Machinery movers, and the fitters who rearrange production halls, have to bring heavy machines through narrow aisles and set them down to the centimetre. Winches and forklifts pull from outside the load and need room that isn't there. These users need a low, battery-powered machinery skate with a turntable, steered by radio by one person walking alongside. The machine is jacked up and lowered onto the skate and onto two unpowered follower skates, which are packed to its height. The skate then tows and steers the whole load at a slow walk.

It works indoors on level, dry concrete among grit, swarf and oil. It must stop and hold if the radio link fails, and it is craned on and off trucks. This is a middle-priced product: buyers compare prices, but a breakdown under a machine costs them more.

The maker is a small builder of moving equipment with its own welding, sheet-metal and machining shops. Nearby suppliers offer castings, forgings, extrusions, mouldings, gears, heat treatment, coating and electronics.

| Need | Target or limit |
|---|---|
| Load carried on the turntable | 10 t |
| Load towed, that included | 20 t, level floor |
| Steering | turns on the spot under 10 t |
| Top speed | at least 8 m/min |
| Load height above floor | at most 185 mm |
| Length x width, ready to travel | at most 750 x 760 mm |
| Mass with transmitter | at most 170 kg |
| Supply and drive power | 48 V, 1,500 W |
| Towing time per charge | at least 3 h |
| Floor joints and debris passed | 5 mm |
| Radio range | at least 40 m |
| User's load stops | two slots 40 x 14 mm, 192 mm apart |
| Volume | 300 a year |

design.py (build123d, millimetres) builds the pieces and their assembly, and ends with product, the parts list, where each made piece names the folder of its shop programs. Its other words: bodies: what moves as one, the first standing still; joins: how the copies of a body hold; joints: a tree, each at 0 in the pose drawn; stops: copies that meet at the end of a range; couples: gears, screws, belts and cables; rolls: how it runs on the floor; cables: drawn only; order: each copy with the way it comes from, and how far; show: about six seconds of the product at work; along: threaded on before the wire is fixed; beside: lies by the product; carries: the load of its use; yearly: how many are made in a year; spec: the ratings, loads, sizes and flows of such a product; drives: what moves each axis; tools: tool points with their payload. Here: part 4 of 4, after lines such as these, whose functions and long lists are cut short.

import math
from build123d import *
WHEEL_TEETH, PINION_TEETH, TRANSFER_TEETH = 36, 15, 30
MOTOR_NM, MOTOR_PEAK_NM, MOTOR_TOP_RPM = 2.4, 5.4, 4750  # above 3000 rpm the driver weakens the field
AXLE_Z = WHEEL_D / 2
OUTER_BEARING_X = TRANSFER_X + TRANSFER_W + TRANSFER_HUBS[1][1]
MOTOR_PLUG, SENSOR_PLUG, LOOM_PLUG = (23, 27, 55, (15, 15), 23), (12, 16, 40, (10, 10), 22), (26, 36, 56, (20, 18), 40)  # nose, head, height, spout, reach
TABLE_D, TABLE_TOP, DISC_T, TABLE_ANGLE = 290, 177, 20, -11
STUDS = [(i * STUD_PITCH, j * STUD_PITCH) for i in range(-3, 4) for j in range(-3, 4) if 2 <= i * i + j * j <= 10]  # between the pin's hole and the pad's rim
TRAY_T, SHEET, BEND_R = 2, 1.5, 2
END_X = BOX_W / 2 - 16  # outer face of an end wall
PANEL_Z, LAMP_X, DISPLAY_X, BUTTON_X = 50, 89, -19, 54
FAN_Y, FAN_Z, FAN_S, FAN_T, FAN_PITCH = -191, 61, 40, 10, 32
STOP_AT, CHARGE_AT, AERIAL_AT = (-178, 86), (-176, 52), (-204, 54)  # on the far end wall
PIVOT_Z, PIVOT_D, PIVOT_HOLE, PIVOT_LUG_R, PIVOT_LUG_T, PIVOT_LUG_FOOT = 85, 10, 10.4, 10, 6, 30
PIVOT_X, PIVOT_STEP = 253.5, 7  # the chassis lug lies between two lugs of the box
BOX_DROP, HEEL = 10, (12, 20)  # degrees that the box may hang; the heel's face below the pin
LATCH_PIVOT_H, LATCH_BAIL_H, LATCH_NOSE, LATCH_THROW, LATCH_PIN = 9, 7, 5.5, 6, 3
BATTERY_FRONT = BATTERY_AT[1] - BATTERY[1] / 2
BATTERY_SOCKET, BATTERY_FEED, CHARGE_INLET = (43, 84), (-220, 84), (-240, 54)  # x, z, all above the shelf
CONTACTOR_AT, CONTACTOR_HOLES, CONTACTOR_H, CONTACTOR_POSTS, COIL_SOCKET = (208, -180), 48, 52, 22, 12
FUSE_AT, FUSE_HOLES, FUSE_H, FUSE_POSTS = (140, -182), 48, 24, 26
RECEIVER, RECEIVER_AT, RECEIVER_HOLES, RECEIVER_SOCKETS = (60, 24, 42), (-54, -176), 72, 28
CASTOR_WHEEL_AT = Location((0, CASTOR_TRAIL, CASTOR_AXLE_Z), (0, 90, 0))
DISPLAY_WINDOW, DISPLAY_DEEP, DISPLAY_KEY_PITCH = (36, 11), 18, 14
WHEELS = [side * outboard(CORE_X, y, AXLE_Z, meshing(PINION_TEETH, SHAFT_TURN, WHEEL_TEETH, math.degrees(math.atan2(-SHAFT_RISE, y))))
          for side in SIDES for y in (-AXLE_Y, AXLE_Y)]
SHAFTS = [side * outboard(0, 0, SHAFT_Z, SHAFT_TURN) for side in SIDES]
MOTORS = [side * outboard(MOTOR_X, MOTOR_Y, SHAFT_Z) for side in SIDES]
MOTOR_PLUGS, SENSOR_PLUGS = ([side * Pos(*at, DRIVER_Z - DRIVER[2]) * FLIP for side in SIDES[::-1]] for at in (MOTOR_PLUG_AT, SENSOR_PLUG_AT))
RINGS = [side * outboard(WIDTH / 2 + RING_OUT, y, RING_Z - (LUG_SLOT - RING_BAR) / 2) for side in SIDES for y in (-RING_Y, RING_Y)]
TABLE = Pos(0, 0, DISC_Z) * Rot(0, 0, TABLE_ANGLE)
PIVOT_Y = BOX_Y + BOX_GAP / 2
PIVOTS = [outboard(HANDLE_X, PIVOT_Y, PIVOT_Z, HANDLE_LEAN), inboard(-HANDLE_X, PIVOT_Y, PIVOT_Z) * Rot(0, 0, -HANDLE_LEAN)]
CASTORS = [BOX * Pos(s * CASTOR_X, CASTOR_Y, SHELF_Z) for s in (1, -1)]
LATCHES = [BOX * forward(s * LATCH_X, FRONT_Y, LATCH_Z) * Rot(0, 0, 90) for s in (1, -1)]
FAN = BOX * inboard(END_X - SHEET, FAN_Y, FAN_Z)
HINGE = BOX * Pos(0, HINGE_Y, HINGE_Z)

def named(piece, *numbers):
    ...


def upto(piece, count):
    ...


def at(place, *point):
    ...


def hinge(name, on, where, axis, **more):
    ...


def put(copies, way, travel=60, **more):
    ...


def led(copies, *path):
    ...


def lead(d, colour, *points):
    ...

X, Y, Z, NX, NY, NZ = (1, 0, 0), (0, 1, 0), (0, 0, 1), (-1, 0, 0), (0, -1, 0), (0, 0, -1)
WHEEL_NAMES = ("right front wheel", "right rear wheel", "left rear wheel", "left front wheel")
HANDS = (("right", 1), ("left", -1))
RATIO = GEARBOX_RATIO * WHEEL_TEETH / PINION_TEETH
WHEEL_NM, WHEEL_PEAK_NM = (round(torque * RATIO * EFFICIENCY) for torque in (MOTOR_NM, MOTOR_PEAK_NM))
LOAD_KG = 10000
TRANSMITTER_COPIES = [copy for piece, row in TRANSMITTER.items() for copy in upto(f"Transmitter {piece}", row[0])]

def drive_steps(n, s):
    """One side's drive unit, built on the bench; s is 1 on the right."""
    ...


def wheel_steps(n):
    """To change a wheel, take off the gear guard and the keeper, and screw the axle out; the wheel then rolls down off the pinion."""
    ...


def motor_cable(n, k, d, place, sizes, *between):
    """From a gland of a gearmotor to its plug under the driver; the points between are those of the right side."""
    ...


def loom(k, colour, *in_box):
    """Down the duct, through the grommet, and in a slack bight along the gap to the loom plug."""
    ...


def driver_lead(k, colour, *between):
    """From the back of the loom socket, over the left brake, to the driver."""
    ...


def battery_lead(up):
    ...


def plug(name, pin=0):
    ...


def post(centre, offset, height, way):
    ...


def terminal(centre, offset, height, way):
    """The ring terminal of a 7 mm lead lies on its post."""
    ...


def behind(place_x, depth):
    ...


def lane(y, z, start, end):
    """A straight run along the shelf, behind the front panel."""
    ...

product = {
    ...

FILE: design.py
    "joins": [
        # The frame: MIG fillet welds, broken beside the bores and threads
        *[[plate, "Deck-1", "weld"] for plate in (*upto("Inner wall", 2), *upto("Ledge", 2), "Front wall-1", "Rear wall-1")],
        *[[wall, end, "weld"] for wall in (*upto("Inner wall", 2), *upto("Side wall", 2)) for end in ("Front wall-1", "Rear wall-1")],
        *[[f"Ring lug-{n}", f"Side wall-{1 + (n > 4)}", "weld"] for n in range(1, 9)],
        *[[piece, "Front wall-1", "weld"] for piece in (*upto("Pivot lug", 2), "Socket cup-1")],
        *[[f"Gear hood-{n}", f"Inner wall-{n}", "weld"] for n in (1, 2)],
        # The box: TIG stitch welds; the hinge leaf is spot-welded to the lid
        *[[piece, "Tray-1", "weld"] for piece in ("Front panel-1", "Fan wall-1", "Socket wall-1", "Partition-1", *upto("Front wing", 2), *upto("Box lug", 4))],
        ["Front wing-1", "Fan wall-1", "weld"], ["Front wing-2", "Socket wall-1", "weld"], ["Hinge lid leaf-1", "Lid-1", "weld"],
        *[[piece, "Tray-1", "press"] for piece in (*upto("Clinch nut", 14), *upto("Standoff", 4), "Box grommet-1")],
        *[[stud, "Fan wall-1", "press"] for stud in upto("Fan stud", 4)],
        *[[piece, "Lid-1", "glue"] for piece in (*upto("Label plate", 2), *upto("Foam pad", 2))],
        ["Battery-1", "Tray-1", "rests"], ["Display-1", "Front panel-1", "snap"],
        ["Loom plug-1", "Loom socket-1", "snap"], ["Battery plug-1", "Battery-1", "snap"],
        *[[f"Tread-{n}", f"Wheel core-{n}", "overmould"] for n in range(1, 5)],
        *[[f"Wheel bearing outer-{n}", f"Wheel core-{(n + 1) // 2}", "press"] for n in range(1, 9)],
        *[[f"Spring pin-{n}", f"{piece}-{(n + 1) // 2}", "press"] for piece in ("Wheel core", "Wheel gear") for n in range(1, 9)],
        *[[f"{piece}-{n}", f"Pivot pin-{n}", join] for piece, join in (("Stop washer", "weld"), ("R-clip", "snap")) for n in (1, 2)],
        *[[f"{seal}-{n}", f"{seat}-{n}", "press"] for seal, seat in (("Gear seal", "Wheel gear"), ("Wheel seal", "Wheel core")) for n in range(1, 5)],
        *[[f"{ring}-{n}", f"{seat}-{n}", "press"] for n in (1, 2) for ring, seat in (
            ("Tail bearing outer", "Motor plate"), ("Shaft bearing outer", "Gear case"), ("Hub bearing inner", "Motor gear"), ("Stub bearing outer", "Motor gear"))],
        *[[f"Dowel-{n}", f"Gear case-{1 + (n > 3)}", "press"] for n in range(1, 7)],
        *[[stud, "Turntable-1", "press"] for stud in upto("Stud", len(STUDS))],
        ["Bush-1", "Deck-1", "press"], ["Centre pin-1", "Turntable-1", "press"], ["Load pad-1", "Turntable-1", "glue"],
    ],
    "joints": [
        *[hinge(name, "frame", at(place), X) for name, place in zip(WHEEL_NAMES, WHEELS)],
        *[hinge(f"{hand} countershaft", "frame", at(place, 0, 0, OUTER_BEARING_X), X) for (hand, _), place in zip(HANDS, SHAFTS)],
        *[hinge(f"{hand} motor", "frame", at(place), X) for (hand, _), place in zip(HANDS, MOTORS)],
        hinge("turntable", "frame", at(TABLE), Z),
        *[hinge(f"ring {n}", "frame", at(place), Y, slack=True) for n, place in enumerate(RINGS, 1)],
        hinge("box", "frame", [0, PIVOT_Y, PIVOT_Z], NX, range=[-BOX_DROP, 28], holds_by="load"),  # the floor sets it through the castors; lifted, it hangs on the heels
        hinge("lid", "box", at(HINGE), NX, range=[0, 142], holds_by="hand", after={"right bail": 60, "left bail": 60}),  # open, it leans on the deck
        hinge("fan", "box", at(FAN), X),
        *[hinge(f"{hand} pivot pin", "box", [s * PIVOT_X, PIVOT_Y, PIVOT_Z], X, slack=True) for hand, s in HANDS],  # they also pull out once their clips are off
        *[hinge(f"{hand} latch", "box", at(place, 0, 0, LATCH_PIVOT_H), NX, range=[0, 110], holds_by="hand", after={f"{hand} bail": 90}) for (hand, _), place in zip(HANDS, LATCHES)],
        *[hinge(f"{hand} bail", f"{hand} latch", at(place, -LATCH_THROW, 0, LATCH_BAIL_H), X, range=[0, 90], holds_by="hand") for (hand, _), place in zip(HANDS, LATCHES)],
        *[hinge(f"{hand} castor", "box", at(place), Z) for (hand, _), place in zip(HANDS, CASTORS)],
        *[hinge(f"{hand} castor wheel", f"{hand} castor", at(place * CASTOR_WHEEL_AT), X) for (hand, _), place in zip(HANDS, CASTORS)],
    ],
    "stops": [{"joint": "box", "at": -BOX_DROP, "between": ["Box lug-1", "Front wall-1"]}],
    "couples": [couple for n, (hand, _), (lead_wheel, other) in zip((1, 2), HANDS, ((1, 2), (4, 3))) for couple in (
        {"follows": f"{hand} countershaft", "drive": f"{hand} front wheel", "ratio": -WHEEL_TEETH / PINION_TEETH, "between": [f"Pinion shaft-{n}", f"Wheel gear-{lead_wheel}"]},
        {"follows": f"{hand} rear wheel", "drive": f"{hand} countershaft", "ratio": -PINION_TEETH / WHEEL_TEETH, "between": [f"Wheel gear-{other}", f"Pinion shaft-{n}"]},
        {"follows": f"{hand} motor", "drive": f"{hand} countershaft", "ratio": -1, "between": [f"Motor gear-{n}", f"Transfer gear-{n}"]})],
    # Each gearmotor drives both wheels of its side, and the rating is theirs together
    "drives": [{"joint": f"{hand} front wheel", "by": [f"Gearmotor-{n}", f"Gearmotor shaft-{n}"], "rated": WHEEL_NM, "peak": WHEEL_PEAK_NM,
                "speed": round(6 * MOTOR_TOP_RPM / RATIO), "brake": True} for n, (hand, _) in enumerate(HANDS, 1)],
    "tools": [{"on": "Load pad-1", "at": [0, 0, TABLE_TOP], "payload_kg": LOAD_KG}],
    "rolls": {"along": list(NY), "wheels": [*[[name, f"Tread-{n}"] for n, name in enumerate(WHEEL_NAMES, 1)],
                                            *[[f"{hand} castor wheel", f"Castor wheel-{n}"] for n, (hand, _) in enumerate(HANDS, 1)]]},
    "carries": [{"on": ["Load pad-1"], "newtons": 9.81 * LOAD_KG}],
    "beside": TRANSMITTER_COPIES,
    # Rails: 48 V (54.6 charged), 60 A, from the battery through the 80 A fuse, the contactor and the loom plug to the driver, in 10 mm2.
    #        48 V, 2 A, from the battery's feed socket to the control board (J1), fused there and switched by the power button (J8).
    #        12 V, 0.5 A, from the board's converter.
    # Motors: 20 A rated, 45 A peak each, from a channel of the driver in 3 x 4 mm2; Hall sensors and brake (48 V, 0.3 A) in a second cable from it.
    # Stop chain, contacts only: 48 V, both contacts of the stop button (J4), both stop relays of the receiver (J5), the holding relay K1, RUN.
    #        RUN feeds K1's coil, the contactor's coil (J6) and, through the loom (J10), the driver's enable input and both brakes,
    #        so any stop or a lost link cuts the motors and lets the brakes fall in, whatever the motors feed back.
    #        K1 then stays open until Start is pressed on the transmitter. Start passes the contactor's mirror contact: a welded contactor bars it.
    # Receiver (12 V, J5): aerial cable; its CAN pair runs over the board and the loom to the driver. Gauge: 48 V, J3. Fan: 12 V, J7. Lamps: 12 V, J2 and J9.
    # Only the three 12 V outlets share a socket type; every other plug fits one socket alone.
    # With its pins pulled the box draws 20 away on the slack, and the loom plug is pulled out by its elbow.
    "cables": [
        lead(7, "red", battery_lead(-1), terminal(FUSE_AT, -FUSE_POSTS / 2, FUSE_H, (2, -1, 0))),
        lead(7, "red", terminal(FUSE_AT, FUSE_POSTS / 2, FUSE_H, (1, 0, 1)), terminal(CONTACTOR_AT, -CONTACTOR_POSTS / 2, CONTACTOR_H, X)),
        loom(0, "black", battery_lead(1), *lane(-166, 99, 130, 234), (259, -140, 98, (0, 1, -0.2))),
        loom(1, "red", terminal(CONTACTOR_AT, CONTACTOR_POSTS / 2, CONTACTOR_H, X), (260, -142, 88, (0, 1, -0.2))),
        loom(2, "grey", plug("J10"), (-104, -202, 64, X), (220, -201, 80, X), (243, -171, 79, (0.2, 1, 0))),
        driver_lead(0, "black", (133, -91, 99), (109, -64, 117), (89, -40, 114)),
        driver_lead(1, "red", (124, -88, 109), (101, -68, 122), (78, -44, 110)),
        driver_lead(2, "grey", (133, -92, 84), (116, -62, 102), (91, -36, 101)),
        *[motor_cable(n, 0, 9.5, MOTOR_PLUGS[n], MOTOR_PLUG, (-79, 34, 33), (-65, 9, 35)) for n in (0, 1)],
        *[motor_cable(n, 1, 6, SENSOR_PLUGS[n], SENSOR_PLUG, (-99, 30, 35), (-94, -5, 41)) for n in (0, 1)],
        lead(4, "black", plug("J1"), (*plug("J1")[:2], 69, Z), (BATTERY_FEED[0], BATTERY_FRONT - 1, BATTERY_FEED[1], Y)),
        lead(4, "black", plug("J4"), (*plug("J4")[:2], 66, Z), (-194, -179, STOP_AT[1], NX), (28 - END_X, *STOP_AT, NX)),
        lead(5, "black", plug("J5"), (-140, -172, 80), (-105, -175, 100, X), (-86, -176, 100, X), post(RECEIVER_AT, (-RECEIVER_SOCKETS / 2, 0), RECEIVER[2], NZ)),
        lead(2.5, "black", (12 - END_X, *AERIAL_AT, X), *lane(-186, 96, -185, -56), post(RECEIVER_AT, (RECEIVER_SOCKETS / 2, 0), RECEIVER[2], NZ)),
        lead(5, "black", (12 - END_X, *CHARGE_AT, X), (CHARGE_INLET[0], BATTERY_FRONT - 1, CHARGE_INLET[1], Y)),
        lead(3, "black", plug("J8"), *lane(-191, 75, -172, 10), (42, -174, 59, (1, 0.3, -0.7)), behind(BUTTON_X, 24)),
        lead(3, "black", plug("J3"), *lane(-191, 68, -162, -20), (5, -182, 59, (0.3, 1, -0.6)), (-5, -172, 51, NX), behind(DISPLAY_X, DISPLAY_DEEP)),
        lead(3, "black", plug("J9"), (-178, -196, 60, X), (-102, -179, 52, X), behind(-LAMP_X, 18)),
        lead(3, "black", plug("J2"), *lane(-197, 69, -165, 40), (77, -178, 55, (1, 0.2, -0.4)), behind(LAMP_X, 18)),
        lead(4, "black", plug("J6"), *lane(-194, 87, -128, 150), (195, -191, 105, X), post(CONTACTOR_AT, (0, -COIL_SOCKET), CONTACTOR_H, NZ)),
        *[lead(1.5, colour, plug("J7", 1.25 * s), (-169, -212, 53 - s), *lane(-205, 73 - s, -124, 215), (244, -180, 66 - s, (0.4, 1, 0)), (257, -162, 62 - s, X),
               (END_X - SHEET - FAN_T / 2, FAN_Y + FAN_S / 2, FAN_Z - s, NY)) for colour, s in (("red", -1), ("black", 1))],
    ],
    # The axles (250 N m) and the gear, end, flange, mount, axle and keeper screws go in with thread locker; gears, splines, bearings and the slide ring are greased.
    # Each pair of taper bearings is first clamped on 1.5 of shims, its end play read with a dial gauge, and all but 0.05 of that taken out of the pack.
    "order": [
        {"put": ["Deck-1"]},
        {"group": "front", "steps": [{"put": ["Front wall-1"]}, put("Socket cup-1", Y, 20)]},
        put(upto("Inner wall", 2), NZ, 130), put("@front", NY, 50), put("Rear wall-1", Y, 30), put(upto("Ledge", 2), Z, 30), put(upto("Gear hood", 2), NZ, 120),
        put(upto("Side wall", 2), NZ, 120), put(upto("Pivot lug", 2), NY, 30),
        put(named("Ring", 1, 2), X, 30), put(named("Ring lug", 1, 2, 3, 4), X, 50), put(named("Ring", 3, 4), NX, 30), put(named("Ring lug", 5, 6, 7, 8), NX, 50),
        put("Bush-1", Z, 30), put("Loom socket-1", NY, 70), led("Loom socket nut-1", (0, 20, 0), (0, 0, -110)),
        put("Thrust washer-1", Z, 20), put("Thrust cage-1", Z, 20), put("Thrust washer-2", Z, 20), put(["Dust ring-1", "Slide ring-1"], Z, 20),
        {"group": "table", "steps": [{"put": ["Turntable-1"]}, put("Centre pin-1", NZ, 30), put("Load pad-1", Z, 20), put(upto("Stud", len(STUDS)), Z, 20)]},
        put("@table", Z, 50), put("Circlip-1", NZ, 130),
        *[step for n in range(1, 5) for step in wheel_steps(n)],
        *[step for way, pair in ((X, (1, 2)), (NX, (3, 4))) for step in (  # with the rings swung up
            put(named("Axle", *pair), way, 180), put(named("Keeper", *pair), NZ, 70), put(named("Keeper screw", *pair), way, 50), put(named("Axle screw", *pair), way, 60))],
        *[step for n, (_, s) in enumerate(HANDS, 1) for step in drive_steps(n, s)],
        put(upto("Driver rail", 2), NZ, 130), led("Driver-1", (-4, 0, 0), (0, 0, -130)), put(upto("Driver screw", 4), NZ, 130),  # up past the end screw, then across
        put([*upto("Motor plug", 2), *upto("Sensor plug", 2)], NZ, 100),
        put("Belly plate-1", NZ, 40), put(upto("Gear guard", 2), NZ, 40), put(upto("Belly screw", 8), NZ, 40),
        put(upto("Wheel cover", 2), Z, 30), put(upto("Cover screw", 8), Z, 30),
        {"group": "battery box", "steps": [
            {"put": ["Tray-1"]},
            put(named("Clinch nut", *range(1, 9)), Z, 20), put([*named("Clinch nut", *range(9, 15)), *upto("Standoff", 4)], NZ, 20),
            {"group": "fan end", "steps": [{"put": ["Fan wall-1"]}, put(upto("Fan stud", 4), X, 30)]},
            put("@fan end", Z, 120), put(["Socket wall-1", "Partition-1"], Z, 120), put("Front panel-1", NY, 30),
            put(upto("Front wing", 2), NY, 30), put(upto("Box lug", 4), Y, 30),
            put(["Fan frame-1", "Fan rotor-1"], NX, 30), put(upto("Fan nut", 4), NX, 20),
            *[step for n in (1, 2) for step in (put([f"Castor plate-{n}", f"Castor fork-{n}", f"Castor wheel-{n}"], NZ, 40),
                                                put([f"Latch base-{n}", f"Latch lever-{n}", f"Latch bail-{n}"], NY, 30),
                                                put([f"Lamp-{n}", f"Lamp lens-{n}"], NY, 40))],
            put(upto("Castor screw", 8), NZ, 70), put(upto("Latch rivet", 4), Y, 15),
            put(["Power button-1", "Power button cap-1"], NY, 40), put(["Display-1", "Display window-1"], NY, 40),
            led([*named("Thin nut", 1, 2), "Power button nut-1"], (0, 28, 0), (0, 0, 80)),
            put(["Stop button-1", "Stop button head-1"], NX, 50), put(["Charge socket-1", "Aerial-1"], NX, 40),
            put(["Stop button nut-1", "Charge socket nut-1", "Thin nut-3"], X, 40),
            put("Box grommet-1", Y, 20), put("Control board-1", Z, 80), put(upto("Board screw", 4), Z, 80),
            put(["Contactor-1", "Fuse-1", "Receiver-1"], Z, 110), put(upto("Unit screw", 6), Z, 110),
            put("Battery-1", Z, 120), led("Battery plug-1", (17, 0, 0), (0, 0, 60)),
            {"group": "hinged lid", "steps": [{"put": ["Lid-1"]}, put(["Hinge wall leaf-1", "Hinge lid leaf-1"], NZ, 30), put(upto("Catch", 2), NY, 20),
                                              put(upto("Catch rivet", 4), NY, 20), put(upto("Label plate", 2), Z, 10), put(upto("Foam pad", 2), NZ, 70)]},
            put("@hinged lid", Z, 80, aside={bail: [0, -12, 0] for bail in upto("Latch bail", 2)}), put(upto("Hinge rivet", 4), Y, 20)]},
        put("Loom plug-1", NY, 50), put("@battery box", NY, 60),
        *[step for n, (_, s) in enumerate(HANDS, 1) for step in (
            {"group": f"pivot pin {n}", "steps": [{"put": [f"Pivot pin-{n}"]}, put(f"Stop washer-{n}", (-s, 0, 0), 40)]},
            put(f"@pivot pin {n}", (s, 0, 0), 70), led(f"R-clip-{n}", PIVOTS[n - 1].y_axis.direction * 27, (0, 5, 0), (0, 0, 60)))],
        put(TRANSMITTER_COPIES, X, 100),
    ],
    "show": [
        {"light": True, "seconds": 0.5},
        {"move": {"roll": -450}, "seconds": 2},
        {"move": {"turntable": 180}, "seconds": 1.5},
        {"move": {"roll": 0, "turntable": 360}, "seconds": 2},
    ],
    "spec": {"grams": 134700, "volts": 48, "watts": 1500,
             "loads": [{"on": "Turntable-1", "newtons": round(2000 * WHEEL_NM / AXLE_Z), "way": list(Y)}]},  # the rated pull of both drives
}
